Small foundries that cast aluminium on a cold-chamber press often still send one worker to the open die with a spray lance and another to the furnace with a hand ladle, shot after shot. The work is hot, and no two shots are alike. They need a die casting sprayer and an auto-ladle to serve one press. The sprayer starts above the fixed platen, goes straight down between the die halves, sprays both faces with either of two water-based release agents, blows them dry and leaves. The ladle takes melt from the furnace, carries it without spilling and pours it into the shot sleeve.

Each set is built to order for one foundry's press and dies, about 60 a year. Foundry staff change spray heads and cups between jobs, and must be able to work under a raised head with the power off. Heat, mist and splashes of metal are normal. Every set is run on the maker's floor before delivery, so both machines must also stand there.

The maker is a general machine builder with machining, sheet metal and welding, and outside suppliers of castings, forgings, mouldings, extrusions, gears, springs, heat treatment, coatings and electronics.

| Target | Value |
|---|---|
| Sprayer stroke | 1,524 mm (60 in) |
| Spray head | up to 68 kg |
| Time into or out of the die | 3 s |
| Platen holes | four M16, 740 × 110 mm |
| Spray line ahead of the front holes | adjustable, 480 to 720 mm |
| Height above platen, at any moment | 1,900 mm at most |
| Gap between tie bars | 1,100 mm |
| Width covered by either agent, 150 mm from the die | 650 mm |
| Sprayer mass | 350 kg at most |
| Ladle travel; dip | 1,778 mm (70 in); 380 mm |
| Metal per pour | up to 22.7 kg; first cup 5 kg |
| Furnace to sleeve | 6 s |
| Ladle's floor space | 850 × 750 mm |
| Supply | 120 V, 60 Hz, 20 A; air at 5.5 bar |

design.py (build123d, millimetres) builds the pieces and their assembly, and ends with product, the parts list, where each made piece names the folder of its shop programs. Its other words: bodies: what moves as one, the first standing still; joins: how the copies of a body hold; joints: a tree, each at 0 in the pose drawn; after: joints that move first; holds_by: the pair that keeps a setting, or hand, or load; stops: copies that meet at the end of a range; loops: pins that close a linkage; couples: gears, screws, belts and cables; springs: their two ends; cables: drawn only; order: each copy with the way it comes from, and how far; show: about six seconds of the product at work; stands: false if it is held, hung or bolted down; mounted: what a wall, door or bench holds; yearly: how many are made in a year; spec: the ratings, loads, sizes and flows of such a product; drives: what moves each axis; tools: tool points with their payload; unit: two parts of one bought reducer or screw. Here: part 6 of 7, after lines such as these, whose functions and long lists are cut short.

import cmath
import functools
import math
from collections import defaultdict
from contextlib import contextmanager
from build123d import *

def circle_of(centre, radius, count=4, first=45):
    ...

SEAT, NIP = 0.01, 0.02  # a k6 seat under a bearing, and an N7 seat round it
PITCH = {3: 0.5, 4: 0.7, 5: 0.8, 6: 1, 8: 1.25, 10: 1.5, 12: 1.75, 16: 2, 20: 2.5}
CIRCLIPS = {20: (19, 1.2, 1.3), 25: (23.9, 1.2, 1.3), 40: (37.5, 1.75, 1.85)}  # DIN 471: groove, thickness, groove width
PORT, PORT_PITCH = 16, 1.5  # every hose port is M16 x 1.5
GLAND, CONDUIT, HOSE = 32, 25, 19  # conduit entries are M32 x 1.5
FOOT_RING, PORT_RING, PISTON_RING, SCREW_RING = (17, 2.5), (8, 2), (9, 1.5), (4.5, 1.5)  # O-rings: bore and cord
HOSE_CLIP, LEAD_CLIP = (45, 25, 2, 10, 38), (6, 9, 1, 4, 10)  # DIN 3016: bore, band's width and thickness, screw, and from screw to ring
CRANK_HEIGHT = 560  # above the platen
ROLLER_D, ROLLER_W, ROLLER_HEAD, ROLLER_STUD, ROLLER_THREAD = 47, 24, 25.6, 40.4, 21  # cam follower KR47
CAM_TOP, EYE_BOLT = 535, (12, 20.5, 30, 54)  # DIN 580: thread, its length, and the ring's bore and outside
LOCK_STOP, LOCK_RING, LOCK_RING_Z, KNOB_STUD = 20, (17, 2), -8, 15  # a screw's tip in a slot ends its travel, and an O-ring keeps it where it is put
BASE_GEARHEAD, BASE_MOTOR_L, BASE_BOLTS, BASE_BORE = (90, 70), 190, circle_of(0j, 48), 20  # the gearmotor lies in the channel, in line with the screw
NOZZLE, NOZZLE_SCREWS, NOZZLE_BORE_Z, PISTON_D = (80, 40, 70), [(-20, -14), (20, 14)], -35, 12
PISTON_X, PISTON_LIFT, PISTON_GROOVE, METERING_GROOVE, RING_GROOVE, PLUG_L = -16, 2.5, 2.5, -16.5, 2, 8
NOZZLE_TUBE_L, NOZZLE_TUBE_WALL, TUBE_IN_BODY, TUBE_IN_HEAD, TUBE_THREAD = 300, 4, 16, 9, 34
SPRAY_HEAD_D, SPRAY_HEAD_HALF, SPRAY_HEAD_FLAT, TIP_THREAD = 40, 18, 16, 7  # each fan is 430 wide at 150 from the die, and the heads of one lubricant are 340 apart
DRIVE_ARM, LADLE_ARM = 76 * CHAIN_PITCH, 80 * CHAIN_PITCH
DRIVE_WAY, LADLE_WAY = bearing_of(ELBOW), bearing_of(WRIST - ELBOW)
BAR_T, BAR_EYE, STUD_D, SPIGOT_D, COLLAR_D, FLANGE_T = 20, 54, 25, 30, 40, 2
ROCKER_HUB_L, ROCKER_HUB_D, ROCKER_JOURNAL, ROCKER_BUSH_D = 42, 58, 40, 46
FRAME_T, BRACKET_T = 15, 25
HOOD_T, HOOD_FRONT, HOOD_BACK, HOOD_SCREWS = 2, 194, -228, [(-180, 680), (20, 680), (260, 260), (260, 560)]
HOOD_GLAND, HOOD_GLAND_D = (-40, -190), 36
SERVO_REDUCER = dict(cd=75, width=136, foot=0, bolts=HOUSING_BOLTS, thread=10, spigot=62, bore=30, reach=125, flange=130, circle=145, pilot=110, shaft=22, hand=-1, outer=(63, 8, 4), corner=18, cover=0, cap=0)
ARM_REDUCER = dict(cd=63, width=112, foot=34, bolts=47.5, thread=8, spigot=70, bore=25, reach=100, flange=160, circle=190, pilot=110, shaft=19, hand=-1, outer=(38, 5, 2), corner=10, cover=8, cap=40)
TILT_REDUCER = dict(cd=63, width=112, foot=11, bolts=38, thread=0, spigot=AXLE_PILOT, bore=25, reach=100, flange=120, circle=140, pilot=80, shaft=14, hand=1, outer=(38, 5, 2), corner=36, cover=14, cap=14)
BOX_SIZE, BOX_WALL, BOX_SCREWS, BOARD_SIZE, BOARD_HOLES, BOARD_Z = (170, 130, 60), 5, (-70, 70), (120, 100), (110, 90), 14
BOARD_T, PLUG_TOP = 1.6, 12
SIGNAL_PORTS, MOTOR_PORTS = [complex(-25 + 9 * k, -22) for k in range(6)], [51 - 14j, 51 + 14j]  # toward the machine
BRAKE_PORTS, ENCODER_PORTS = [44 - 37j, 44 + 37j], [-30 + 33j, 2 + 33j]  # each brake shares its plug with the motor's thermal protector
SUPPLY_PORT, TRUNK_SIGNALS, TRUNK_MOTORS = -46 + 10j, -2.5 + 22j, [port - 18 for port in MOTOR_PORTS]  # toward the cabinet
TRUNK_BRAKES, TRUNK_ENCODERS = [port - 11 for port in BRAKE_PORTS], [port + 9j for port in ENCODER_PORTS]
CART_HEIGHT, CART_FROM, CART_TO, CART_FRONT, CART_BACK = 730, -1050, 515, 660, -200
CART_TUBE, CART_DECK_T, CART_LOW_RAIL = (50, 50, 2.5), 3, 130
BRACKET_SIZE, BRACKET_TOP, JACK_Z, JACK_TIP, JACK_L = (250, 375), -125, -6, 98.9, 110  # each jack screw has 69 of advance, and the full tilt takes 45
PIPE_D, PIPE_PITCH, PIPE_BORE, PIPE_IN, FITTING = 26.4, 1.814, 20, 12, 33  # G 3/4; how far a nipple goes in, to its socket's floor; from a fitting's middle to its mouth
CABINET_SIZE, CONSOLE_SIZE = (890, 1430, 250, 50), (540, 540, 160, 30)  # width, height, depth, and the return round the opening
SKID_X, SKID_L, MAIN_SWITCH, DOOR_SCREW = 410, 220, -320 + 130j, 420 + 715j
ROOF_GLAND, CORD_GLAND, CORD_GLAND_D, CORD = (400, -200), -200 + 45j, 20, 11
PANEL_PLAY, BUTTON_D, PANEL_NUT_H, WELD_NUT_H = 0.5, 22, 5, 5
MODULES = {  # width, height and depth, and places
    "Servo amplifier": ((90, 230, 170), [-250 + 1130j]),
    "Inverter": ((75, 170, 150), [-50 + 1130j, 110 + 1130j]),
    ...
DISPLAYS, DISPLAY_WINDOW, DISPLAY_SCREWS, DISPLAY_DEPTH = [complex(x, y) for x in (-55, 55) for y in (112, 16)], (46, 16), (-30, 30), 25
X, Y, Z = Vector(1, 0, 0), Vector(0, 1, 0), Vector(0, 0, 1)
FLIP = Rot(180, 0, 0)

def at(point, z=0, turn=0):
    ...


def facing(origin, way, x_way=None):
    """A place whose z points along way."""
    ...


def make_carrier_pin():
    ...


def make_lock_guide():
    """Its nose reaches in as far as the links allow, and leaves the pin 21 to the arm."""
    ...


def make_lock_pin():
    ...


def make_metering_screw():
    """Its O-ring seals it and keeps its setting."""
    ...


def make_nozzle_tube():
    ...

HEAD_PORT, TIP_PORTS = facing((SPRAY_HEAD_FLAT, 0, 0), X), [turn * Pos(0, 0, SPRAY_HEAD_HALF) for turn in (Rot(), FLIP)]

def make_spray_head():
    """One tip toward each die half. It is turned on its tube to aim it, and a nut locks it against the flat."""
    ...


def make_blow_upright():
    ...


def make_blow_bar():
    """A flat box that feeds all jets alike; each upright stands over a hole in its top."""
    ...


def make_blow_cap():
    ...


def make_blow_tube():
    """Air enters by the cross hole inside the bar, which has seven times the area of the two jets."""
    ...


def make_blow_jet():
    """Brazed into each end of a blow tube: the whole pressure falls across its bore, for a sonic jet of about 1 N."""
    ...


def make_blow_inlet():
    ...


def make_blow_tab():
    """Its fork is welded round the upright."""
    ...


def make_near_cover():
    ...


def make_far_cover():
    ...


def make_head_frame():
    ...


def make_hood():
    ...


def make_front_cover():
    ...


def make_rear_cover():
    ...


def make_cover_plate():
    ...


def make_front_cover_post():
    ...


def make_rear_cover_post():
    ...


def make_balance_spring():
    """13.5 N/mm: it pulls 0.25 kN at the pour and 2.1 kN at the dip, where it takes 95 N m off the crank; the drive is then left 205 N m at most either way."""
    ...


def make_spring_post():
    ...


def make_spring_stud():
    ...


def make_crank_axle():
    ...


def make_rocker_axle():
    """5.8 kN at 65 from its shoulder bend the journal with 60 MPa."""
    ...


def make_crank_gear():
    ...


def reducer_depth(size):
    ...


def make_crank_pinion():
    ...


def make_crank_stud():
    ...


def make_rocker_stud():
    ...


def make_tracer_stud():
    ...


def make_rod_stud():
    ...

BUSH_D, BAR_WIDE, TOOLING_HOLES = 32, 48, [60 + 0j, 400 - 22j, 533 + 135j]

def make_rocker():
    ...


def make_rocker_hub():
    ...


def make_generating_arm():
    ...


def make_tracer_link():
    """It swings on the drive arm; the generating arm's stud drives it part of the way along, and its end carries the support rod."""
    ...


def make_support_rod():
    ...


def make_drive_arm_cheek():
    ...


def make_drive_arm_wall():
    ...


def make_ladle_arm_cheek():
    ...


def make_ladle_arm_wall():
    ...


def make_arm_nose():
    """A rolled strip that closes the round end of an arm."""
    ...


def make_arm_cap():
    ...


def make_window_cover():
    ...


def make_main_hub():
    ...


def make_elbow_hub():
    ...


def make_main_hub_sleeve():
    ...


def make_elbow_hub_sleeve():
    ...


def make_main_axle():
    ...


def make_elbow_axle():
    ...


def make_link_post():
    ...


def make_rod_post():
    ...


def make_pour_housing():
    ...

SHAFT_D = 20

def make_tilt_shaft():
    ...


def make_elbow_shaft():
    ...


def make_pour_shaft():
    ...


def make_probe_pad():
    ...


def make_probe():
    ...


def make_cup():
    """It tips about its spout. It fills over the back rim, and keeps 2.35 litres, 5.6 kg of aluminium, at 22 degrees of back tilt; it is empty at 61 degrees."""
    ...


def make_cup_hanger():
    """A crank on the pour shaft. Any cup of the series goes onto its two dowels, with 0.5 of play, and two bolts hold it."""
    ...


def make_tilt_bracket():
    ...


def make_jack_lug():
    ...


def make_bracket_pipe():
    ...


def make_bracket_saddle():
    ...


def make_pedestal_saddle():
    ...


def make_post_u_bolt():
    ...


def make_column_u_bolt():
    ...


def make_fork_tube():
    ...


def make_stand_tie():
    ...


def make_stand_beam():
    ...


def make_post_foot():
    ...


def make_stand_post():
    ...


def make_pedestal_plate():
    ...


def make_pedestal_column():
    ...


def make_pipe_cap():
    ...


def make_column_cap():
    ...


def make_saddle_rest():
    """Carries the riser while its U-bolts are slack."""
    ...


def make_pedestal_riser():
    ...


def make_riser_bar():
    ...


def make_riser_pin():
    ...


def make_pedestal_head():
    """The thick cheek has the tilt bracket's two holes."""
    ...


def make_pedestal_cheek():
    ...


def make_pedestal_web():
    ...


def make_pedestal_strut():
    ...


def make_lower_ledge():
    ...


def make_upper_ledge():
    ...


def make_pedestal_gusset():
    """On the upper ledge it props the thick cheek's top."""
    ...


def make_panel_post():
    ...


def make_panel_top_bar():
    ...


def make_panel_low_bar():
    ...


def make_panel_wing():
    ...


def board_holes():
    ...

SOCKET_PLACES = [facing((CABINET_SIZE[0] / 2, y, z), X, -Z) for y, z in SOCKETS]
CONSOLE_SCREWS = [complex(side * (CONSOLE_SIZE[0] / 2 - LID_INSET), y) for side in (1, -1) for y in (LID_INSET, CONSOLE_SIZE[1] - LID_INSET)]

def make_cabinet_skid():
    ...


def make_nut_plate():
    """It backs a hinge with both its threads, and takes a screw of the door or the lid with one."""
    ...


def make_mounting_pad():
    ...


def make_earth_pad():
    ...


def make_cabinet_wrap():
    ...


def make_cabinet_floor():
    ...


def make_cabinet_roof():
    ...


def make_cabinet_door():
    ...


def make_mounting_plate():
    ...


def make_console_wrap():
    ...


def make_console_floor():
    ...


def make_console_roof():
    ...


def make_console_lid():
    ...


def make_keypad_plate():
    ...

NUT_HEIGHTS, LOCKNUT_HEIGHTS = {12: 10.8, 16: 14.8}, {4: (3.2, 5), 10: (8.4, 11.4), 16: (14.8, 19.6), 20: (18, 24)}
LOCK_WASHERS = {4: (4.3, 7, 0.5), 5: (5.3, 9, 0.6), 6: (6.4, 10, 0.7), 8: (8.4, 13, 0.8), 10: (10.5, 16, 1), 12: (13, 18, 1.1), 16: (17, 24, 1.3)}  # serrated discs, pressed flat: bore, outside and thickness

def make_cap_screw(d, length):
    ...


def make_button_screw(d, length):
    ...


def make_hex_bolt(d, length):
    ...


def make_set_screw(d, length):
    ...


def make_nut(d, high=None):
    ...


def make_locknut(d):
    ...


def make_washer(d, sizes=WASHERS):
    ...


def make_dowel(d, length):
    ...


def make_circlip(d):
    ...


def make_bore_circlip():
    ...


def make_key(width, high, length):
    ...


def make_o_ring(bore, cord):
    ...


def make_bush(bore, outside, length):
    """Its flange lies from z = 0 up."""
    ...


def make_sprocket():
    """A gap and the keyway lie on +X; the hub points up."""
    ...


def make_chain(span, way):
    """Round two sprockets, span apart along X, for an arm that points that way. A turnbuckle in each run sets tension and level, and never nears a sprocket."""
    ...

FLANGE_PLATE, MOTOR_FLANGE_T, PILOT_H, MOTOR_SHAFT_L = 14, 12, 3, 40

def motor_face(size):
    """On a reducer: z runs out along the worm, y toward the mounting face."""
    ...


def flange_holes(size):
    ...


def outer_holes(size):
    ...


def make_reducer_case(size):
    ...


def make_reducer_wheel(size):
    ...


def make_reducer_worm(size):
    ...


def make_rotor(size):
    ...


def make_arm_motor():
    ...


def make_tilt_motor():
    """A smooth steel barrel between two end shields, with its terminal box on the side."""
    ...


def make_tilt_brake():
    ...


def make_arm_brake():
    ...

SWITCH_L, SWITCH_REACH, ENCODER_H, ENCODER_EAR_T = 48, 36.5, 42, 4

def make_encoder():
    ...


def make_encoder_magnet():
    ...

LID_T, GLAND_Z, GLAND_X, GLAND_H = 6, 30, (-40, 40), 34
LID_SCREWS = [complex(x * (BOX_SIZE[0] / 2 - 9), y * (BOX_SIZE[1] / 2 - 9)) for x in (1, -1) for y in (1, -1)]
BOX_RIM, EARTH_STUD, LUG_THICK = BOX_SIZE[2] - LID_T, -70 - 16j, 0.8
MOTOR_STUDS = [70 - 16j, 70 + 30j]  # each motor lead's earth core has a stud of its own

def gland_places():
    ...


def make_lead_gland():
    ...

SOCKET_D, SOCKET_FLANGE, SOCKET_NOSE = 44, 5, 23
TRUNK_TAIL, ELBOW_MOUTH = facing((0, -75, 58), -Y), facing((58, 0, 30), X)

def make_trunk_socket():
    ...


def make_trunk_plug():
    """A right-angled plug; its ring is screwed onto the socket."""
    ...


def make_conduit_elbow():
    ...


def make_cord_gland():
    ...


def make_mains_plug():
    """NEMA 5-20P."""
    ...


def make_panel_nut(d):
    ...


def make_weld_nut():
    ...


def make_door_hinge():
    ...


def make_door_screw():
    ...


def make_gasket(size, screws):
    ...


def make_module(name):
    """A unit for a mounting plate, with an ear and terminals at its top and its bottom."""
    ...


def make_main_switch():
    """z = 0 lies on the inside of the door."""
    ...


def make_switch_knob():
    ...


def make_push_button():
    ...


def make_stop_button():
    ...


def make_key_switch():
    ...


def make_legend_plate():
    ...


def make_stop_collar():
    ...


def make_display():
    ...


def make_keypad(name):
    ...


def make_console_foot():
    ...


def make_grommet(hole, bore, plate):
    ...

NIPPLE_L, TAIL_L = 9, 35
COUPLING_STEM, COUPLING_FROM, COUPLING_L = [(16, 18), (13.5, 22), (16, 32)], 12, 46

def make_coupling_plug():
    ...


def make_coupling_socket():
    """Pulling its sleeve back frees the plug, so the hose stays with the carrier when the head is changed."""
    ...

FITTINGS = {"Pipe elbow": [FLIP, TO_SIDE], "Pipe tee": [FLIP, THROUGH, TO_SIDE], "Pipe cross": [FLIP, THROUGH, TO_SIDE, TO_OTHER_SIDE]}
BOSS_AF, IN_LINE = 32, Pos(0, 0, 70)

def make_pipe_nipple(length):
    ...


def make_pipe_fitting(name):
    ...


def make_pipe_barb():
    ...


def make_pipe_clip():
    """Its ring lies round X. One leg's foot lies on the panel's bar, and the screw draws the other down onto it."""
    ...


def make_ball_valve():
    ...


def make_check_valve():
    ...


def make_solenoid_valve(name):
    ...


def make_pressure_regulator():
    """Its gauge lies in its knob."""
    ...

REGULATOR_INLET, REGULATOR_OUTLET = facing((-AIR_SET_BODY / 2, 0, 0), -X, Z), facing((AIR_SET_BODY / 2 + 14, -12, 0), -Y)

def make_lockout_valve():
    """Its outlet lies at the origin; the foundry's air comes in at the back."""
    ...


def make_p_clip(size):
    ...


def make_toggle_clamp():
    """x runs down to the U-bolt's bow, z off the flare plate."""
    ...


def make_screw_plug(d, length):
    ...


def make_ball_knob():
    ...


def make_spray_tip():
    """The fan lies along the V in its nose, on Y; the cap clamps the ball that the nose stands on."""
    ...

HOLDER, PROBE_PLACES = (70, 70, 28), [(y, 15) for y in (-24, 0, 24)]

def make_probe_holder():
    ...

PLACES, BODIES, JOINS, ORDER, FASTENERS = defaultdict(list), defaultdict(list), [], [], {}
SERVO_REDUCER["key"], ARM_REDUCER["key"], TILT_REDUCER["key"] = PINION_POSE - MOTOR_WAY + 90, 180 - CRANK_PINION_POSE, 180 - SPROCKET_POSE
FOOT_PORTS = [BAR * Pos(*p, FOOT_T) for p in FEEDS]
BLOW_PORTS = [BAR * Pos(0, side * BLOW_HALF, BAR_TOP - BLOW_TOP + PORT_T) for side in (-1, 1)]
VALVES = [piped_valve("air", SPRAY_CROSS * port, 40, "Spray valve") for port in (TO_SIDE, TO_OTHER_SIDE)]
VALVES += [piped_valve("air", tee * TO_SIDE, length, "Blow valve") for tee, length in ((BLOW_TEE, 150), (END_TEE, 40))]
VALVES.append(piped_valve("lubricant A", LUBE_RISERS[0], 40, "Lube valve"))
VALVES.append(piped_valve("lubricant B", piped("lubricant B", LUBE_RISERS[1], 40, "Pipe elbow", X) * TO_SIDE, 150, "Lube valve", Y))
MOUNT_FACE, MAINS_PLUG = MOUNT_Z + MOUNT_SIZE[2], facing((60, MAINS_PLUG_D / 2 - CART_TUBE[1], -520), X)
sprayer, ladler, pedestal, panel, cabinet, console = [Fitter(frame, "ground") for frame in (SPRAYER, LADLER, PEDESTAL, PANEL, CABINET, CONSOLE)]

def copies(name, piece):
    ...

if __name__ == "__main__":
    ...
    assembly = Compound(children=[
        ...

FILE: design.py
        *copies("Nozzle plug", make_screw_plug(PORT, PLUG_L)),  # Nozzle plug
        *copies("Metering screw", make_metering_screw()),  # Metering screw
        *copies("O-ring 4.5x1.5", make_o_ring(*SCREW_RING)),  # O-ring 4.5x1.5
        *copies("O-ring 8x2", make_o_ring(*PORT_RING)),  # O-ring 8x2
        *copies("Cap screw M5x80", make_cap_screw(5, 80)),  # Cap screw M5x80
        *copies("Nozzle tube", make_nozzle_tube()),  # Nozzle tube
        *copies("Spray head", make_spray_head()),  # Spray head
        *copies("Tube nut", make_nut(PORT)),  # Tube nut
        *copies("Spray tip", make_spray_tip()),  # Spray tip
        *copies("Blow bar", make_blow_bar()),  # Blow bar
        *copies("Blow cap", make_blow_cap()),  # Blow cap
        *copies("Blow tube", make_blow_tube()),  # Blow tube
        *copies("Blow jet", make_blow_jet()),  # Blow jet
        *copies("Blow upright", make_blow_upright()),  # Blow upright
        *copies("Blow inlet", make_blow_inlet()),  # Blow inlet
        *copies("Blow tab", make_blow_tab()),  # Blow tab
        *copies("Coupling plug", make_coupling_plug()),  # Coupling plug
        *copies("Coupling socket", make_coupling_socket()),  # Coupling socket
        *copies("Toggle clamp", make_toggle_clamp()),  # Toggle clamp
        *copies("Button screw M5x8", make_button_screw(5, 8)),  # Button screw M5x8
        *copies("Carrier pin", make_carrier_pin()),  # Carrier pin
        *copies("Near cover", make_near_cover()),  # Near cover
        *copies("Washer M8", make_washer(8)),  # Washer M8
        *copies("Far cover", make_far_cover()),  # Far cover
        *copies("Lock guide", make_lock_guide()),  # Lock guide
        *copies("Cap screw M8x16", make_cap_screw(8, 16)),  # Cap screw M8x16
        *copies("Lock pin", make_lock_pin()),  # Lock pin
        *copies("O-ring 17x2", make_o_ring(*LOCK_RING)),  # O-ring 17x2
        *copies("Cap screw M5x10", make_cap_screw(5, 10)),  # Cap screw M5x10
        *copies("Lock knob", make_ball_knob()),  # Lock knob
        *copies("Fork tube", make_fork_tube()),  # Fork tube
        *copies("Stand tie", make_stand_tie()),  # Stand tie
        *copies("Stand beam", make_stand_beam()),  # Stand beam
        *copies("Post foot", make_post_foot()),  # Post foot
        *copies("Stand post", make_stand_post()),  # Stand post
        *copies("Pipe cap", make_pipe_cap()),  # Pipe cap
        *copies("Tilt bracket", make_tilt_bracket()),  # Tilt bracket
        *copies("Bracket pipe", make_bracket_pipe()),  # Bracket pipe
        *copies("Bracket saddle", make_bracket_saddle()),  # Bracket saddle
        *copies("Jack lug", make_jack_lug()),  # Jack lug
        *copies("Hex bolt M16x110", make_hex_bolt(16, JACK_L)),  # Hex bolt M16x110
        *copies("Nut M16", make_nut(16)),  # Nut M16
        *copies("Post U-bolt", make_post_u_bolt()),  # Post U-bolt
        *copies("Nut M12", make_nut(12)),  # Nut M12
        *copies("Head frame", make_head_frame()),  # Head frame
        *copies("Crank axle", make_crank_axle()),  # Crank axle
        *copies("Washer M20", make_washer(20)),  # Washer M20
        *copies("Locknut M20", make_locknut(20)),  # Locknut M20
        *copies("Rocker axle", make_rocker_axle()),  # Rocker axle
        *copies("Lead gland", make_lead_gland()),  # Lead gland
        *copies("Front cover post", make_front_cover_post()),  # Front cover post
        *copies("Rear cover post", make_rear_cover_post()),  # Rear cover post
        *copies("Spring post", make_spring_post()),  # Spring post
        *copies("Dowel 25x32", make_dowel(STUD_D + NIP, 32)),  # Dowel 25x32
        *copies("Main axle", make_main_axle()),  # Main axle
        *copies("Bush 20", make_bush(SHAFT_D, 24, BAR_T)),  # Bush 20
        *copies("Tilt reducer", make_reducer_case(TILT_REDUCER)),  # Tilt reducer
        *copies("Tilt reducer worm", make_reducer_worm(TILT_REDUCER)),  # Tilt reducer worm
        *copies("Tilt reducer wheel", make_reducer_wheel(TILT_REDUCER)),  # Tilt reducer wheel
        *copies("Cap screw M8x20", make_cap_screw(8, 20)),  # Cap screw M8x20
        *copies("Arm reducer", make_reducer_case(ARM_REDUCER)),  # Arm reducer
        *copies("Arm reducer worm", make_reducer_worm(ARM_REDUCER)),  # Arm reducer worm
        *copies("Arm reducer wheel", make_reducer_wheel(ARM_REDUCER)),  # Arm reducer wheel
        *copies("Button screw M8x30", make_button_screw(8, 30)),  # Button screw M8x30
        *copies("Tilt motor", make_tilt_motor()),  # Tilt motor
        *copies("Tilt rotor", make_rotor(TILT_REDUCER)),  # Tilt rotor
        *copies("Tilt brake", make_tilt_brake()),  # Tilt brake
        *copies("Arm motor", make_arm_motor()),  # Arm motor
        *copies("Arm rotor", make_rotor(ARM_REDUCER)),  # Arm rotor
        *copies("Arm brake", make_arm_brake()),  # Arm brake
        *copies("Crank pinion", make_crank_pinion()),  # Crank pinion
        *copies("Encoder magnet", make_encoder_magnet()),  # Encoder magnet
        *copies("Encoder", make_encoder()),  # Encoder
        *copies("Cap screw M5x16", make_cap_screw(5, 16)),  # Cap screw M5x16
        *copies("Tilt shaft", make_tilt_shaft()),  # Tilt shaft
        *copies("Crank gear", make_crank_gear()),  # Crank gear
        *copies("Crank stud", make_crank_stud()),  # Crank stud
        *copies("Hex bolt M20x40", make_hex_bolt(20, 40)),  # Hex bolt M20x40
        *copies("Rocker", make_rocker()),  # Rocker
        *copies("Rocker hub", make_rocker_hub()),  # Rocker hub
        *copies("Bush 40", make_bush(ROCKER_JOURNAL, ROCKER_BUSH_D, BAR_T)),  # Bush 40
        *copies("Rocker stud", make_rocker_stud()),  # Rocker stud
        *copies("Balance spring", make_balance_spring()),  # Balance spring
        *copies("Generating arm", make_generating_arm()),  # Generating arm
        *copies("Bush 25", make_bush(STUD_D, BUSH_D, BAR_T)),  # Bush 25
        *copies("Tracer stud", make_tracer_stud()),  # Tracer stud
        *copies("Spring stud", make_spring_stud()),  # Spring stud
        *copies("Tracer link", make_tracer_link()),  # Tracer link
        *copies("Rod stud", make_rod_stud()),  # Rod stud
        *copies("Drive arm cheek", make_drive_arm_cheek()),  # Drive arm cheek
        *copies("Drive arm wall", make_drive_arm_wall()),  # Drive arm wall
        *copies("Arm nose", make_arm_nose()),  # Arm nose
        *copies("Main hub", make_main_hub()),  # Main hub
        *copies("Elbow axle", make_elbow_axle()),  # Elbow axle
        *copies("Link post", make_link_post()),  # Link post
        *copies("Main hub sleeve", make_main_hub_sleeve()),  # Main hub sleeve
        *copies("Bore circlip 80", make_bore_circlip()),  # Bore circlip 80
        *copies("Support rod", make_support_rod()),  # Support rod
        *copies("Ladle arm cheek", make_ladle_arm_cheek()),  # Ladle arm cheek
        *copies("Ladle arm wall", make_ladle_arm_wall()),  # Ladle arm wall
        *copies("Elbow hub", make_elbow_hub()),  # Elbow hub
        *copies("Pour housing", make_pour_housing()),  # Pour housing
        *copies("Rod post", make_rod_post()),  # Rod post
        *copies("Probe pad", make_probe_pad()),  # Probe pad
        *copies("Elbow hub sleeve", make_elbow_hub_sleeve()),  # Elbow hub sleeve
        *copies("Key 6x6x25", make_key(6, 6, 25)),  # Key 6x6x25
        *copies("Sprocket", make_sprocket()),  # Sprocket
        *copies("Circlip 20", make_circlip(20)),  # Circlip 20
        *copies("Elbow shaft", make_elbow_shaft()),  # Elbow shaft
        *copies("Pour shaft", make_pour_shaft()),  # Pour shaft
        *copies("Cup hanger", make_cup_hanger()),  # Cup hanger
        *copies("Dowel 8x24", make_dowel(8, 24)),  # Dowel 8x24
        *copies("Upper chain", make_chain(DRIVE_ARM, DRIVE_WAY)),  # Upper chain
        *copies("Arm cap", make_arm_cap()),  # Arm cap
        *copies("Button screw M4x8", make_button_screw(4, 8)),  # Button screw M4x8
        *copies("Window cover", make_window_cover()),  # Window cover

        *copies("Lead clip", make_p_clip(LEAD_CLIP)),  # Lead clip
        *copies("Lower chain", make_chain(LADLE_ARM, LADLE_WAY)),  # Lower chain
        *copies("Probe holder", make_probe_holder()),  # Probe holder
        *copies("Cap screw M6x35", make_cap_screw(6, 35)),  # Cap screw M6x35
        *copies("Probe", make_probe()),  # Probe
        *copies("Set screw M5x10", make_set_screw(5, 10)),  # Set screw M5x10
        *copies("Cup", make_cup()),  # Cup
        *copies("Hex bolt M12x35", make_hex_bolt(12, 35)),  # Hex bolt M12x35
        *copies("Hood", make_hood()),  # Hood
        *copies("Hood grommet", make_grommet(HOOD_GLAND_D, CONDUIT + 2, HOOD_T)),  # Hood grommet
        *copies("Button screw M6x12", make_button_screw(6, 12)),  # Button screw M6x12
        *copies("Front cover", make_front_cover()),  # Front cover
        *copies("Rear cover", make_rear_cover()),  # Rear cover
        *copies("Cover plate", make_cover_plate()),  # Cover plate
        *copies("Button screw M4x12", make_button_screw(4, 12)),  # Button screw M4x12
        *copies("Locknut M4", make_locknut(4)),  # Locknut M4
        *copies("Pedestal plate", make_pedestal_plate()),  # Pedestal plate
        *copies("Pedestal column", make_pedestal_column()),  # Pedestal column
        *copies("Column cap", make_column_cap()),  # Column cap
        *copies("Saddle rest", make_saddle_rest()),  # Saddle rest
        *copies("Pedestal riser", make_pedestal_riser()),  # Pedestal riser
        *copies("Riser bar", make_riser_bar()),  # Riser bar
        *copies("Riser pin", make_riser_pin()),  # Riser pin
        *copies("Pedestal saddle", make_pedestal_saddle()),  # Pedestal saddle
        *copies("Pedestal head", make_pedestal_head()),  # Pedestal head
        *copies("Lower ledge", make_lower_ledge()),  # Lower ledge
        *copies("Pedestal web", make_pedestal_web()),  # Pedestal web
        *copies("Pedestal strut", make_pedestal_strut()),  # Pedestal strut
        *copies("Pedestal cheek", make_pedestal_cheek()),  # Pedestal cheek
        *copies("Upper ledge", make_upper_ledge()),  # Upper ledge
        *copies("Pedestal gusset", make_pedestal_gusset()),  # Pedestal gusset
        *copies("Column U-bolt", make_column_u_bolt()),  # Column U-bolt
        *copies("Panel post", make_panel_post()),  # Panel post
        *copies("Panel top bar", make_panel_top_bar()),  # Panel top bar
        *copies("Panel low bar", make_panel_low_bar()),  # Panel low bar
        *copies("Panel wing", make_panel_wing()),  # Panel wing
        *copies("Lockout valve", make_lockout_valve()),  # Lockout valve
        *copies("Nipple 40", make_pipe_nipple(40)),  # Nipple 40
        *copies("Nipple 60", make_pipe_nipple(60)),  # Nipple 60
        *copies("Nipple 80", make_pipe_nipple(80)),  # Nipple 80
        *copies("Nipple 100", make_pipe_nipple(100)),  # Nipple 100
        *copies("Nipple 150", make_pipe_nipple(150)),  # Nipple 150
        *copies("Nipple 200", make_pipe_nipple(200)),  # Nipple 200
        *copies("Pipe elbow", make_pipe_fitting("Pipe elbow")),  # Pipe elbow
        *copies("Pipe tee", make_pipe_fitting("Pipe tee")),  # Pipe tee
        *copies("Pipe cross", make_pipe_fitting("Pipe cross")),  # Pipe cross
        *copies("Pipe clip", make_pipe_clip()),  # Pipe clip
        *copies("Pipe barb", make_pipe_barb()),  # Pipe barb
        *copies("Ball valve", make_ball_valve()),  # Ball valve
        *copies("Check valve", make_check_valve()),  # Check valve
        *copies("Pressure regulator", make_pressure_regulator()),  # Pressure regulator
        *copies("Spray valve", make_solenoid_valve("Spray valve")),  # Spray valve
        *copies("Blow valve", make_solenoid_valve("Blow valve")),  # Blow valve
        *copies("Lube valve", make_solenoid_valve("Lube valve")),  # Lube valve
        *copies("Cabinet skid", make_cabinet_skid()),  # Cabinet skid
        *copies("Cabinet floor", make_cabinet_floor()),  # Cabinet floor
        *copies("Cabinet wrap", make_cabinet_wrap()),  # Cabinet wrap
        *copies("Weld nut", make_weld_nut()),  # Weld nut
        *copies("Nut plate", make_nut_plate()),  # Nut plate
        *copies("Mounting pad", make_mounting_pad()),  # Mounting pad
        *copies("Earth pad", make_earth_pad()),  # Earth pad
        *copies("Cabinet roof", make_cabinet_roof()),  # Cabinet roof
        *copies("Conduit elbow", make_conduit_elbow()),  # Conduit elbow
        *copies("Cord gland", make_cord_gland()),  # Cord gland
        *copies("Trunk socket", make_trunk_socket()),  # Trunk socket
        *copies("Panel nut M32", make_panel_nut(GLAND)),  # Panel nut M32
        *copies("Panel nut M22", make_panel_nut(BUTTON_D)),  # Panel nut M22
        *copies("Panel nut M20", make_panel_nut(CORD_GLAND_D)),  # Panel nut M20
        *copies("Mounting plate", make_mounting_plate()),  # Mounting plate
        *copies("Servo amplifier", make_module("Servo amplifier")),  # Servo amplifier
        *copies("Inverter", make_module("Inverter")),  # Inverter
        *copies("Controller", make_module("Controller")),  # Controller
        *copies("Power supply", make_module("Power supply")),  # Power supply
        *copies("Circuit breaker", make_module("Circuit breaker")),  # Circuit breaker
        *copies("Contactor", make_module("Contactor")),  # Contactor
        *copies("Reversing relay", make_module("Reversing relay")),  # Reversing relay
        *copies("Cabinet door", make_cabinet_door()),  # Cabinet door
        *copies("Door hinge", make_door_hinge()),  # Door hinge
        *copies("Cabinet gasket", make_gasket(CABINET_SIZE, [DOOR_SCREW])),  # Cabinet gasket
        *copies("Main switch", make_main_switch()),  # Main switch
        *copies("Legend plate", make_legend_plate()),  # Legend plate
        *copies("Switch knob", make_switch_knob()),  # Switch knob
        *copies("Door screw", make_door_screw()),  # Door screw
        *copies("Trunk plug", make_trunk_plug()),  # Trunk plug
        *copies("Mains plug", make_mains_plug()),  # Mains plug
        *copies("Console floor", make_console_floor()),  # Console floor
        *copies("Console wrap", make_console_wrap()),  # Console wrap
        *copies("Console roof", make_console_roof()),  # Console roof
        *copies("Console foot", make_console_foot()),  # Console foot
        *copies("Console lid", make_console_lid()),  # Console lid
        *copies("Console gasket", make_gasket(CONSOLE_SIZE, CONSOLE_SCREWS)),  # Console gasket
        *copies("Keypad plate", make_keypad_plate()),  # Keypad plate
        *copies("Display", make_display()),  # Display
        *copies("Number keys", make_keypad("Number keys")),  # Number keys
        *copies("Function keys", make_keypad("Function keys")),  # Function keys
        *copies("Push button", make_push_button()),  # Push button
        *copies("Stop button", make_stop_button()),  # Stop button
        *copies("Stop collar", make_stop_collar()),  # Stop collar
        *copies("Key switch", make_key_switch()),  # Key switch
        *copies("Button screw M6x16", make_button_screw(6, 16)),  # Button screw M6x16
    ])


# ---------------------------------------------------------------- Product
STEEL, S355, C45, ALLOY, ALUMINIUM, STAINLESS, BRONZE = "mild steel S235", "structural steel S355", "steel C45", "alloy steel 42CrMo4", "aluminium 6061-T6", "stainless steel 304", "phosphor bronze"
BLACK, SILVER, CREAM, RED = "black paint", "#d9d9d6 paint", "#e6d5bd", "#8c2f2a"
MADE = [
    (STEEL, CREAM + " paint", "Cart leg, Cart rail, Cart cross rail, Cart bearer, Cart deck"),
    (STEEL, BLACK, "Base channel, Drive plate, Near side plate, Far side plate, Switch bracket, Nut block"),
    (STEEL, BLACK, "Fork tube, Stand tie, Stand beam, Post foot, Stand post, Tilt bracket, Bracket pipe, Bracket saddle, Jack lug"),
    (STEEL, "#26282b paint", "Head frame, Tracer link, Support rod, Drive arm cheek, Drive arm wall, Ladle arm cheek, Ladle arm wall, Arm nose, Arm cap, Window cover, Main hub, Elbow hub, Elbow axle, Link post, Rod post, Pour housing, Probe pad"),
    (S355, "#26282b paint", "Rocker, Rocker hub, Generating arm"),
    (STEEL, CREAM + " paint", "Hood"),
    (STEEL, "#e8641e paint", "Motor guard"),
    (STEEL, "#4a4442 paint", "Control arm, Crank boss, Lock sleeve, Pedestal plate, Panel post, Panel top bar, Panel low bar, Panel wing"),
    (STEEL, "#e4d8ca paint", "Cabinet skid, Cabinet floor, Cabinet wrap, Cabinet roof, Cabinet door, Nut plate, Mounting pad, Earth pad"),
    (STEEL, "#2e2f33 paint", "Console floor, Console wrap, Console roof, Console lid"),
    (ALUMINIUM, "#b9b6b0 paint", "Keypad plate"),
    (STEEL, SILVER, "Pin boss, Roller post, Short link, Carrier tube, Tube sleeve, Adapter sleeve, Flare plate"),
    (S355, SILVER, "Main link"),
    (ALUMINIUM, SILVER, "Carrier cheek, Knee plate"),
    (STAINLESS, SILVER, "Carrier foot"),
    (STEEL, RED + " paint", "Blow bar, Blow cap, Blow upright, Blow inlet, Blow tab"),
    (STEEL, "#7d8283 paint", "Pedestal column, Pedestal riser, Riser bar, Riser pin, Pedestal saddle, Saddle rest, Pipe cap, Column cap"),
    (STEEL, "#8f8072 paint", "Pedestal head, Pedestal cheek, Pedestal web, Pedestal strut, Pedestal gusset, Lower ledge, Upper ledge"),
    (STEEL, "zinc steel", "Frame spacer, Latch keeper, Switch cam, Interlock cam, Cam spacer, Cam clamp, Post U-bolt, Column U-bolt, Lock guide, Mounting plate"),
    (C45, "blackened steel", "Rail, Bearing housing, Cylinder post, Main axle, Crank gear, Slotted plate, Pin washer, Balance lever"),
    (C45, "steel", "Crank sleeve, Lever sleeve, Cam sleeve, Knee sleeve, Pin sleeve, Pin spacer, Main hub sleeve, Elbow hub sleeve"),
    (ALLOY, "steel", "Crankshaft, Pinion shaft, Pinion, Crank pinion, Knee pin, Carrier pin, Crank axle, Rocker axle, Lever stud, Crank stud, Rocker stud, Tracer stud, Rod stud, Spring post, Spring stud, Lock pin, Tilt shaft, Elbow shaft"),
    (ALLOY, "blackened steel", "Sector gear"),
    (STAINLESS, "stainless steel", "Pour shaft, Cup hanger, Probe, Nozzle piston, Block shim"),
    (BRONZE, "bronze", "Guide block"),
    ("brass C360", "brass", "Metering screw, Spray head, Blow jet"),
    ("copper", "copper", "Blow tube"),
    (ALUMINIUM, "aluminium", "Service block, Nozzle tube, Short cover post, Long cover post, Front cover post, Rear cover post"),
    ("aluminium 5052-H32", "aluminium", "Cover plate"),
    ("aluminium 6063-T6", "anodised aluminium", "Manifold bar"),
    (ALUMINIUM, RED + " anodised aluminium", "Nozzle body"),
    (ALUMINIUM, "black anodised aluminium", "Hose bulkhead"),
    ("PC V0", CREAM + " plastic", "Near cover, Far cover, Front cover, Rear cover"),
    ("cast iron", "#dcd8d2 paint", "Cup"),  # its coat is a refractory wash that the foundry renews
    ("spring steel", "spring steel", "Balance spring"),
    ("FR4", "green", "Terminal board"),
]


def thread(d, place, length, pitch=None, male=False):
    """A thread that runs down from a place in its piece."""
    return {"male": male, "d": d, "pitch": pitch or PITCH[d], "from": list(place.position), "to": list((place * Pos(0, 0, -length)).position)}


def bought(name, material, finish, grams=None, threads=(), **more):
    return {"bought": name, "material": material, "finish": finish, **({"grams": grams} if grams else {}), **({"threads": list(threads)} if threads else {}), **more}


def reducer_threads(size):
    threads = [thread(size["thread"], FLIP * at(p), 20) for p in circle_of(0j, size["bolts"]) if size["thread"]]
    threads += [thread(8, motor_face(size) * at(p), FLANGE_PLATE) for p in flange_holes(size)]
    return threads + [thread(size["outer"][1], at(p, reducer_depth(size)), 18) for p in outer_holes(size)]


PORT_THREAD = thread(PORT, Pos(), NIPPLE_L, PORT_PITCH, True)
# Screws and studs without a locknut or a lock washer go in with medium threadlocker, but not those that touch a plastic cover, and threads that carry air or lubricant with sealant.
STANDARDS = {"Cap screw": "ISO4762", "Button screw": "ISO7380", "Hex bolt": "ISO4017", "Set screw": "ISO4026"}
pieces = {name: {"folder": name.lower().replace(" ", "_").replace("-", "_"), "material": material, "finish": finish} for material, finish, names in MADE for name in names.split(", ")}
pieces |= {name: {"bought": f"{STANDARDS[kind]} M{d}x{length}"} for name, (kind, d, length) in FASTENERS.items()}
pieces |= {name: {"bought": standard} for name, standard in {"Nut M12": "ISO4032 M12", "Nut M16": "ISO4032 M16", "Locknut M10": "ISO7040 M10", "Locknut M16": "ISO7040 M16", "Locknut M20": "ISO7040 M20", "Washer M20": "ISO7089 M20", "Dowel 6x16": "ISO2338 6x16", "Dowel 6x36": "ISO2338 6x36", "Dowel 8x24": "ISO2338 8x24", "Locknut M4": "ISO10511 M4", "Dowel 25x32": "ISO2338 25x32"}.items()}
pieces |= {name: {"bought": "ORING " + name.split()[1], "material": "rubber NBR"} for name in PLACES if name.startswith("O-ring ")}
pieces |= {f"Circlip {d}": bought(f"shaft circlip DIN 471 {d} x {thick}, groove {groove} x {wide}", "spring steel", "blackened spring steel") for d, (groove, thick, wide) in CIRCLIPS.items()}
pieces |= {f"Lock washer M{d}": bought(f"serrated disc lock washer M{d}, {bore} x {outside} x {thick}", "spring steel", "zinc steel") for d, (bore, outside, thick) in LOCK_WASHERS.items()}
pieces |= {name: bought(f"parallel key DIN6885 A {name[4:].replace('x', ' x ')}, steel C45", C45, "bright steel") for name in PLACES if name.startswith("Key ")}
for name, size, text, colour, grams in (("Stroke reducer", SERVO_REDUCER, "size 75, 40:1", "grey", (6200, 1100, 1900)), ("Arm reducer", ARM_REDUCER, "size 63, 60:1", "#c4c2ba", (4400, 700, 1200)), ("Tilt reducer", TILT_REDUCER, "size 63 with output flange, 80:1", "#6c7c88", (4500, 700, 1200))):
    text = f"worm gear reducer {text}, hollow shaft {size['bore']}, sealed for life"
    pieces[name] = bought(text, "aluminium A380", colour + " paint", grams[0], reducer_threads(size))
    pieces[name + " worm"] = bought(text, "case-hardening steel 16MnCr5", "steel", grams[1])
    pieces[name + " wheel"] = bought(text, BRONZE, "bronze", grams[2])
SERVO_NAME, ARM_MOTOR_NAME = "brushless servo motor 130 mm, 1.5 kW, 7.2 N m, 2000 rpm, with 24 V brake, encoder and thermal protector", "three-phase brake motor 0.75 kW, 1750 rpm, 230 V, with 24 V brake and thermal protector"
TILT_MOTOR_NAME, BASE_MOTOR_NAME = "three-phase brake motor 0.37 kW, 1750 rpm, 230 V, with 24 V brake and thermal protector", "in-line gear motor 90 W, 120 V, 90 rpm, hollow shaft 20, with thermal protector"
CYLINDER_NAME, SCREW_NAME = "air cylinder 80 x 200 with bushed eyes, 1810 N pull at 4 bar", "lead screw Tr24 x 5, end machined to order, with flanged bronze nut"
COUPLING_NAME = "quick-release air coupling, bore 10, 16 bar: plug M16 x 1.5 and socket for push-lock hose 13, brass"
TAPER_NAME, CHAIN_NAME = "taper roller bearing 32005, 25 x 47 x 15, packed with grease", "roller chain 08B-1, simplex, two lengths joined by M8 turnbuckles with locknuts, {} pitches round"
pieces |= {
    "6208 outer ring": bought("ball bearing 6208-2RS, 40 x 80 x 18", "bearing steel 100Cr6", "steel", 250),
    "6208 inner ring": bought("ball bearing 6208-2RS, 40 x 80 x 18", "bearing steel 100Cr6", "steel", 120),
    "32005 outer ring": bought(TAPER_NAME, "bearing steel 100Cr6", "steel", 36),
    "32005 inner ring": bought(TAPER_NAME, "bearing steel 100Cr6", "steel", 78),
    "Square key 12x8x24": bought("parallel key DIN6885 B 12 x 8, cut to 24, square ends, steel C45", C45, "bright steel"),
    "Washer M8": bought("large washer ISO7093 M8, 24 x 2", STEEL, "zinc steel"),
    "Washer M12": bought("heavy washer DIN 7349 M12, 30 x 6", STEEL, "zinc steel"),
    "Bore circlip 80": bought("bore circlip DIN 472 80 x 2.5, groove 83.5 x 2.65", "spring steel", "blackened spring steel"),
    "Shim ring": bought("shim ring DIN 988 63 x 80 x 1.2", STEEL, "bright steel"),
    "Seal ring": bought("steel sealing ring (Nilos type AV) for 32005", STEEL, "zinc steel"),
    "Bush 40": bought("flanged plain bush 40 x 46 x 20, graphite bronze", BRONZE, "bronze"),
    "Bush 20": bought("flanged plain bush 20 x 24 x 20, graphite bronze", BRONZE, "bronze"),
    "Bush 25": bought("flanged plain bush 25 x 32 x 20, graphite bronze", BRONZE, "bronze"),
    "Bush 45": bought("flanged plain bush 45 x 50 x 12, graphite bronze", BRONZE, "bronze"),
    "Cam follower": bought("stud cam follower KR47 with needle bearing, M20 x 1.5", "bearing steel 100Cr6", "steel", 380, [thread(20, Pos(0, 0, ROLLER_THREAD - ROLLER_STUD), ROLLER_THREAD, 1.5, True)]),
    "Sprocket": bought("sprocket 08B-1, 15 teeth, bore 20, keyway 6", C45, "steel", 341),
    "Upper chain": bought(CHAIN_NAME.format(167), "steel", "steel", 1540),
    "Lower chain": bought(CHAIN_NAME.format(175), "steel", "steel", 1610),
    "Servo motor": bought(SERVO_NAME, "aluminium A380", BLACK, 8800),
    "Servo rotor": bought(SERVO_NAME, C45, "steel", 2400),
    "Arm motor": bought(ARM_MOTOR_NAME, "aluminium A380", "#9a9c9a paint", 8500),
    "Arm rotor": bought(ARM_MOTOR_NAME, C45, "steel", 2500),
    "Arm brake": bought(ARM_MOTOR_NAME, STEEL, "#26282b paint", 3500),
    "Tilt motor": bought(TILT_MOTOR_NAME, "aluminium A380", "#e3b514 paint", 5100),
    "Tilt rotor": bought(TILT_MOTOR_NAME, C45, "steel", 1700),
    "Tilt brake": bought(TILT_MOTOR_NAME, STEEL, "#7a4526 paint", 1400),
    "Base gearmotor": bought(BASE_MOTOR_NAME, "aluminium A380", BLACK, 4600, [thread(8, FLIP * at(p), 20) for p in BASE_BOLTS]),
    "Base output": bought(BASE_MOTOR_NAME, C45, "steel", 900),
    "Lead screw": bought(SCREW_NAME, C45, "steel", 1400),
    "Lead nut": bought(SCREW_NAME, BRONZE, "bronze", 620),
    "Cylinder barrel": bought(CYLINDER_NAME, ALUMINIUM, "aluminium", 3900),
    "Cylinder rod": bought(CYLINDER_NAME, C45, "chrome", 1700),
    "Proximity switch": bought("inductive proximity switch M8 x 1, flush, 3 mm, 24 V PNP, with locknut", STAINLESS, "nickel-plated", 25, [thread(8, Pos(), SWITCH_REACH, 1, True)]),
    "Encoder": bought("absolute multi-turn magnetic shaft-end encoder 58 mm, RS-485, 24 V", ALUMINIUM, "black plastic", 210),
    "Encoder magnet": bought("magnet screw M6 x 9 for a shaft-end encoder, brass, hexagon 13", "brass", "brass", 8, [thread(6, Pos(), 9, male=True)]),
    "Junction box": bought("die-cast junction box 170 x 130 x 60, IP65, two M32 entries", "aluminium A380", "#b9bcc0 paint", 640, [*(thread(3, at(p, BOARD_Z), 9) for p in board_holes()), *(thread(4, at(p, BOX_RIM), 14) for p in LID_SCREWS), *(thread(4, at(p, BOARD_Z), 10) for p in (EARTH_STUD, *MOTOR_STUDS)), *(thread(GLAND, p, BOX_WALL, 1.5) for p in gland_places())]),
    "Earth lug": bought("crimp ring terminal M4, 2.5 mm2, tinned copper", "copper", "tin", 1),
    "Box lid": bought("lid with gasket for die-cast junction box 170 x 130", "aluminium A380", "#b9bcc0 paint", 260),
    "Conduit gland": bought("conduit gland M32 x 1.5, bore 25, IP65", "brass", "nickel-plated", 110, [thread(GLAND, Pos(), 8, 1.5, True)]),  # the one toward the machine has a multi-hole insert that grips and seals each lead
    "Hood grommet": bought("rubber grommet, hole 36, bore 27, for 2 mm sheet", "rubber", "black rubber"),
    "Plate grommet": bought("rubber grommet, hole 40, bore 34, for 10 mm plate", "rubber", "black rubber"),
    "Lead gland": bought("cable gland M16 x 1.5 with strain relief, for cable 4 to 8", "brass", "nickel-plated", 22, [thread(PORT, Pos(), 8, PORT_PITCH, True)]),
    "Hose fitting": bought("push-lock hose barb M16 x 1.5 x 9, hose 13 mm, 17 bar without a clamp, brass", "brass", "brass", 42, [PORT_THREAD]),
    "Coupling plug": bought(COUPLING_NAME, "brass", "brass", 50, [PORT_THREAD]),
    "Coupling socket": bought(COUPLING_NAME, "brass", "brass", 160),
    "Spray tip": bought("ball-swivel flat-fan nozzle M10 x 1, 110 degree fan, 2 mm orifice, 25 degrees of tilt, locked by its cap, brass", "brass", "brass", 45, [thread(10, Pos(), TIP_THREAD, 1, True)]),
    "Tube nut": bought("hexagon nut ISO 8673 M16 x 1.5, brass", "brass", "brass", 36, [thread(PORT, Pos(0, 0, NUT_HEIGHTS[PORT]), NUT_HEIGHTS[PORT], PORT_PITCH)]),
    "Lock knob": bought("ball knob DIN 319, 40, with steel stud M10 x 15", "bakelite", "red plastic", 55, [thread(10, Pos(), KNOB_STUD, male=True)]),
    "Hose clip": bought("P-clip 45 mm, band 25 wide, M10", STEEL, "zinc steel", 75),
    "Lead clip": bought("P-clip 6 mm, band 9 wide, M4", STEEL, "zinc steel", 2),
    "Toggle clamp": bought("latch toggle clamp with M8 U-bolt and safety catch, 3400 N", STEEL, "zinc steel", 420),
    "Gallery plug": bought("screw plug M12 x 1 x 9, hexagon socket 6", STAINLESS, "stainless steel", 12, [thread(12, Pos(), 9, 1, True)]),
    "Nozzle plug": bought("screw plug M16 x 1.5 x 8, hexagon socket 6", "brass", "brass", 20, [thread(PORT, Pos(), PLUG_L, PORT_PITCH, True)]),
    "Nozzle spring": bought("compression spring 1 x 10, 26 free length, 2 N/mm, stainless", STAINLESS, "stainless steel", 1),
    "Balance regulator": bought("air regulator with T-handle, foot and elbow for push-lock hose 13, relieving, 0.5 to 8 bar, inlet M16 x 1.5", "aluminium A380", "aluminium", 620, [thread(PORT, REGULATOR_INLET, NIPPLE_L + 3, PORT_PITCH)]),
    "Air filter": bought("air filter 40 micron with metal bowl, swivel nipple M16 x 1.5, elbow for push-lock hose 13", "aluminium A380", BLACK, 480, [PORT_THREAD]),
    "Pressure gauge": bought("pressure gauge 50 mm, 0 to 10 bar, rear swivel nipple M16 x 1.5", STAINLESS, "stainless steel", 110, [PORT_THREAD]),
    "Bleed cock": bought("mini ball valve with silencer, M16 x 1.5, 10 bar, brass", "brass", "brass", 170, [PORT_THREAD]),
    "Eye bolt": bought("lifting eye bolt DIN 580 M12, 340 kg", STEEL, "zinc steel", 180, [thread(EYE_BOLT[0], Pos(), EYE_BOLT[1], male=True)]),
    "Probe holder": bought("level probe holder, three 6 mm sockets in a ceramic block", "ceramic", "#3a3634 plastic", 390, [thread(5, Pos(0, y, HOLDER[2]), 10) for y, _ in PROBE_PLACES]),
}


def pipe_threads(*mouths):
    return [thread(PIPE_D, mouth, PIPE_IN, PIPE_PITCH) for mouth in mouths]


def button_thread(length=18):
    return [thread(BUTTON_D, Pos(), length, 1, True)]


VALVE_NAME, PLASTIC = "solenoid valve 2/2, {}, G 3/4, push-lock hose 13, 24 V 8 W, 10 bar, normally closed", "PA6-GF30 V0"
pieces |= {name: bought(f"pipe nipple G 3/4 x {length}, stainless", STAINLESS, "stainless steel", threads=[thread(PIPE_D, end, PIPE_IN, PIPE_PITCH, True) for end in (FLIP, Pos(0, 0, length))]) for name in PLACES if name.startswith("Nipple ") for length in [int(name.split()[1])]}
pieces |= {name: bought(f"{name.lower()} G 3/4, ISO 4144, stainless", STAINLESS, "stainless steel", threads=pipe_threads(*mouths)) for name, mouths in FITTINGS.items()}
pieces |= {f"Panel nut M{d}": bought(f"flat panel nut M{d} x {pitch}, brass", "brass", "nickel-plated", threads=[thread(d, Pos(0, 0, PANEL_NUT_H), PANEL_NUT_H, pitch)]) for d, pitch in ((GLAND, 1.5), (CORD_GLAND_D, 1.5), (BUTTON_D, 1))}
pieces |= {
    "Drape": bought("cotton canvas drop cloth, hemmed, cut out round the sprayer's base", "fabric", "#efdccf fabric", 1800),
    "Spray valve": bought(VALVE_NAME.format("angle body"), "brass", "#3d3542 paint", 670, pipe_threads(FLIP)),
    "Blow valve": bought(VALVE_NAME.format("diaphragm, angle body"), "aluminium A380", BLACK, 1100, pipe_threads(FLIP)),
    "Lube valve": bought(VALVE_NAME.format("straight body"), STAINLESS, "#9aa0a6 paint", 650, pipe_threads(FLIP)),
    "Pressure regulator": bought("water pressure regulator with gauge, 0 to 7 bar, G 3/4", "brass", "#7f9160 paint", 950, pipe_threads(FLIP, IN_LINE)),
    "Ball valve": bought("ball valve G 3/4 with lever, 25 bar, brass", "brass", "brass", 380, pipe_threads(FLIP, IN_LINE)),
    "Check valve": bought("check valve G 3/4, push-lock hose 13, 10 bar, brass", "brass", "brass", 300, pipe_threads(FLIP)),
    "Lockout valve": bought("air lockout valve 3/2 with slide handle, G 3/4, 10 bar", "aluminium A380", "#cfc23a paint", 1200, pipe_threads(Pos())),
    "Pipe barb": bought("push-lock hose barb G 3/4, hose 13 mm, brass", "brass", "brass", 90, [thread(PIPE_D, Pos(), PIPE_IN, PIPE_PITCH, True)]),
    "Pipe clip": bought("stand-off pipe clip for 3/4 inch pipe, band 20 wide, M6, stainless", STAINLESS, "stainless steel", 75),
    "Weld nut": bought("hexagon weld nut DIN 929 M6, unplated", STEEL, "steel", 3, [thread(6, Pos(0, 0, WELD_NUT_H), WELD_NUT_H)]),
    "Door hinge": bought("cranked steel hinge 80 long, one leaf to weld on", STEEL, "#e4d8ca paint", 170),
    "Door screw": bought("slotted door screw M6 x 16, head 26, stainless", STAINLESS, "stainless steel", 38, [thread(6, Pos(), 16, male=True)]),
    "Cabinet gasket": bought("self-adhesive EPDM foam strip 40 x 5.5, cut to length", "foam", "black rubber", 140),
    "Console gasket": bought("self-adhesive EPDM foam strip 20 x 5.5, cut to length", "foam", "black rubber", 32),
    "Console foot": bought("rubber foot 30 x 20 with steel stud M6 x 10", "rubber", "black rubber", 20, [thread(6, Pos(), 10, male=True)]),
    "Conduit elbow": bought("conduit elbow 90 degrees, M32 x 1.5, for conduit 25, IP65", "brass", "nickel-plated", 260, [thread(GLAND, Pos(), 8, 1.5, True)]),
    "Cord gland": bought("cable gland M20 x 1.5 with strain relief, for cable 8 to 13", "brass", "nickel-plated", 40, [thread(CORD_GLAND_D, Pos(), 8, 1.5, True)]),
    "Trunk socket": bought("circular panel socket M32 x 1.5, 6 power contacts 25 A 500 V, 34 signal contacts and a leading earth, keyed", "aluminium A380", "#5a5f4a paint", 120, [thread(GLAND, Pos(), 10, 1.5, True), thread(SOCKET_D, Pos(0, 0, SOCKET_NOSE), SOCKET_NOSE - SOCKET_FLANGE, 2, True)]),
    "Trunk plug": bought("circular right-angled plug with coupling ring, 6 power pins 25 A 500 V, 34 signal pins and a leading earth, keyed, for conduit 25", "aluminium A380", "#5a5f4a paint", 320, [thread(SOCKET_D, Pos(0, 0, SOCKET_NOSE), SOCKET_NOSE - 8, 2)]),
    "Mains plug": bought("mains plug NEMA 5-20P, 125 V 20 A", "PVC", "black plastic", 90),
    "Main switch": bought("rotary main switch, two poles, 25 A 250 V, for a 22 mm hole", PLASTIC, "black plastic", 130, [thread(BUTTON_D, Pos(0, 0, 10), 10, 1, True)]),
    "Switch knob": bought("wing knob, push fit on a flatted 6 mm spindle", PLASTIC, "black plastic", 12),
    "Circuit breaker": bought("circuit breaker 20 A, two poles, 250 V, on a screw-on foot", PLASTIC, "#d5d5d0 plastic", 240),
    "Contactor": bought("contactor 25 A, coil 24 V, with mirror contact", PLASTIC, "#55595a plastic", 380),
    "Reversing relay": bought("reversing relay 6 A 250 V, coils 24 V, with motor capacitor", PLASTIC, "#55595a plastic", 300),
    "Power supply": bought("power supply 120 V to 24 V 5 A, short-circuit proof", ALUMINIUM, "aluminium", 600),
    "Servo amplifier": bought("servo amplifier 1.5 kW, input 120 V, 10 A, 20 A peak, with brake output", ALUMINIUM, "#3a3f45 paint", 3200),
    "Inverter": bought("inverter 0.75 kW, input 120 V, output 230 V three-phase 4.2 A, with encoder input and brake output", PLASTIC, "#3a3f45 plastic", 1600),
    "Controller": bought("programmable controller 24 V, 32 inputs, 16 fused outputs 1 A, RS-485", PLASTIC, "#8b9094 plastic", 1100),
    "Display": bought("LED display, four digits, 24 V, RS-485, for mounting behind a panel", "PC V0", "#3a1414 plastic", 45, [thread(3, at(x), 9) for x in DISPLAY_SCREWS]),
    "Number keys": bought("self-adhesive membrane keypad 4 x 4, 24 V", "PET", "#d9c23c plastic", 25),
    "Function keys": bought("self-adhesive membrane keypad 3 x 4, 24 V", "PET", "#7fa5c4 plastic", 20),
    "Push button": bought("push button 22 mm, 24 V 2 A, IP65", "brass", "chrome", 60, button_thread()),
    "Stop button": bought("emergency stop button 22 mm, latching, two opening contacts 24 V 2 A, IP65", PLASTIC, "#c8401e plastic", 55, button_thread()),
    "Key switch": bought("key switch 22 mm, 24 V 2 A, IP65", "brass", "chrome", 65, button_thread()),
    "Legend plate": bought("legend plate for a 22 mm button", "aluminium 5052-H32", "white paint", 5),
    "Stop collar": bought("warning collar 70 mm for a 22 mm stop button", "PET", "#e0a048 plastic", 5),
}
for name, threads in {
    **{name: [thread(20, Pos(0, 0, -FRAME_T - 2), 28, male=True)] for name in ("Crank axle", "Rocker axle", "Spring post")},
    "Jack lug": [thread(16, Pos(0, 0, BAR_T), BAR_T)],
    "Nozzle body": [thread(PORT, Pos(0, 0, -NOZZLE[2]) * FLIP, TUBE_IN_BODY + 2.5, PORT_PITCH), thread(10, facing((NOZZLE[0] / 2, 0, NOZZLE_BORE_Z), X), 9, 1)],
    "Metering screw": [thread(10, Pos(0, 0, 1), 7, 1, True)],
    "Nozzle tube": [thread(PORT, end, TUBE_THREAD, PORT_PITCH, True) for end in (FLIP, Pos(0, 0, NOZZLE_TUBE_L))],
    "Spray head": [thread(PORT, HEAD_PORT, TUBE_IN_HEAD + 2.5, PORT_PITCH), *(thread(10, port, TIP_THREAD + 1.5, 1) for port in TIP_PORTS)],
}.items():
    pieces[name]["threads"] = threads


def hinge(f, name, on, moves, place, limits=None, **more):
    """It turns about the place's z; a point stands for a pin of the linkage."""
    place = place if isinstance(place, Location) else at(place)
    return {"name": name, "type": "hinge", "on": on, "moves": moves, "at": f.point(place), "axis": f.vector(place.z_axis.direction), **({"range": limits} if limits else {}), **more}


def loop(f, first, second, point, z=0, **more):
    return {"between": [first, second], "at": f.point(at(point, z)), "axis": f.vector(Z), **more}


def in_world(f, body, *stops):
    """Stops on one body: points, or places whose z gives the cable's way there."""
    places = [stop if isinstance(stop, Location) else Pos(stop) for stop in stops]
    return [(body, Vector(f.point(place)), Vector(f.vector(place.z_axis.direction)) if place is stop else None) for place, stop in zip(places, stops)]


def smoothed(stops):
    """Where no way is given, it halves the angle between the neighbours; on the floor it runs level."""
    points = [point for _, point, _ in stops]
    legs = [(b - a).normalized() for a, b in zip(points, points[1:])]
    level = lambda point, way: Vector(way.X, way.Y, way.Z * (point.Z > ON_FLOOR + 1)).normalized()
    return [(body, point, way or level(point, come + go)) for (body, point, way), come, go in zip(stops, legs[:1] + legs, legs + legs[-1:])]


def beside(stops, offset, across):
    """The run of one cable of a bundle, set off from its middle; across is where the offset's real part points at first."""
    run = []
    for body, point, way in smoothed(stops):
        across = (across - way * across.dot(way)).normalized()
        run.append((body, point + across * offset.real + way.cross(across) * offset.imag, way))
    return run


def cable(d, finish, stops):
    return {"d": d, "finish": finish, "through": [[body, list(point), list(way)] for body, point, way in smoothed(stops)]}


def on_plug(box, port, way, lift=2):
    return box * facing((port.real, port.imag, BOARD_Z + BOARD_T + PLUG_TOP + lift), way)


def out_of_box(f, body, box, offset, port):
    """From a plug on the board out through the machine's gland."""
    mouth = box * gland_places()[1]
    start = on_plug(box, port, Vector(GLAND_X[1] - port.real, -40).normalized(), 8 if port in MOTOR_PORTS else 2)
    return in_world(f, body, start, mouth * at(offset, -8), mouth * at(offset, GLAND_H))


def motor_cores(f, body, box, k, offset):
    """Inside the box a motor's lead parts: brake and thermal protector to their plug, the earth to its stud."""
    mouth = box * gland_places()[1] * at(offset, -8)
    earth = in_world(f, body, box * at(MOTOR_STUDS[k], BOARD_Z) * facing((0, -14, 2.2), -Y), *[(box * Pos(67, y, 30)).position for y in (0, -42)[1 - k:]], mouth)
    over = [on_plug(box, port, -Y, 14) for port in MOTOR_PORTS[::-1] if k]
    return [cable(3, LEAD, in_world(f, body, on_plug(box, BRAKE_PORTS[k], Z if k else -Y), *over, mouth)), cable(3, EARTH, earth)]


def conduit(f, body, box, stops, drives=True):
    mouth = box * gland_places()[0]
    loom = [(5, SUPPLY_PORT, -Y, -6 + 0j), (7, TRUNK_SIGNALS, -X - Y, 6j)]
    if drives:
        loom += [(6, port, -X, 6 + y) for port, y in zip(TRUNK_MOTORS, (-4j, 3j))] + [(3, port, -X, y) for port, y in zip(TRUNK_BRAKES, (1 - 8j, -2j))]
        loom += [(4, port, -Y, -7 + y) for port, y in zip(TRUNK_ENCODERS, (5j, -4.5j))]
    over = {TRUNK_ENCODERS[1]: [on_plug(box, SIGNAL_PORTS[0], -Y, 9).position]}
    cores = [cable(d, LEAD, in_world(f, body, on_plug(box, port, way.normalized(), 7 if port in TRUNK_MOTORS else 3), *over.get(port, []), mouth * at(offset, -8))) for d, port, way, offset in loom]
    earth = in_world(f, body, box * at(EARTH_STUD, BOARD_Z) * facing((0, -14, 2.2), -Y), (box * Pos(-66, -40, 25)).position, mouth * at(-4 - 7j, -8))
    cores.append(cable(3, EARTH, earth))
    return [*cores, cable(CONDUIT, SHEATH, in_world(f, body, mouth * Pos(0, 0, -8), mouth * Pos(0, 0, GLAND_H)) + stops)]


def to_cabinet(k, reach=170):
    """From the floor beside the cabinet up into one of its plugs."""
    tail = SOCKET_PLACES[k] * TRUNK_TAIL * FLIP
    x, _, z = tail.position
    return in_world(cabinet, "ground", facing((x + reach, ON_FLOOR - CART_TUBE[1], z), -X), facing((x, reach, z), Y), tail)


def terminal(name, side, x=0, k=0):
    """On the top (1) or bottom (-1) of a unit on the mounting plate."""
    (_, high, _), places = MODULES[name]
    return facing(at(places[k] + complex(x, side * high / 2), MOUNT_FACE + 45).position, side * Y)


def wired(f, d, start, *stops, finish="black rubber"):
    """Between two terminals, each of which points away from its part."""
    return cable(d, finish, in_world(f, "ground", start, *stops[:-1], stops[-1] * FLIP))


TAIL_END, LEAD, SHEATH, EARTH, ON_FLOOR = Pos(0, 0, TAIL_L), "black rubber", "#7b7468 plastic", "#5aa02c plastic", CONDUIT / 2 + 1
DECK, GROUND = -CRANK_HEIGHT, -CRANK_HEIGHT - CART_HEIGHT
cables = []

# Each circuit: its valve, its port in the bulkhead, and where it ends on the carrier.
SPRAY_AIR = [(VALVES[0], 5, FOOT_PORTS[0]), (VALVES[1], 1, FOOT_PORTS[3])]
BLOW_AIR = [(valve, port, inlet * Pos(0, 0, COUPLING_L)) for valve, port, inlet in zip(VALVES[2:4], (3, 2), BLOW_PORTS)]
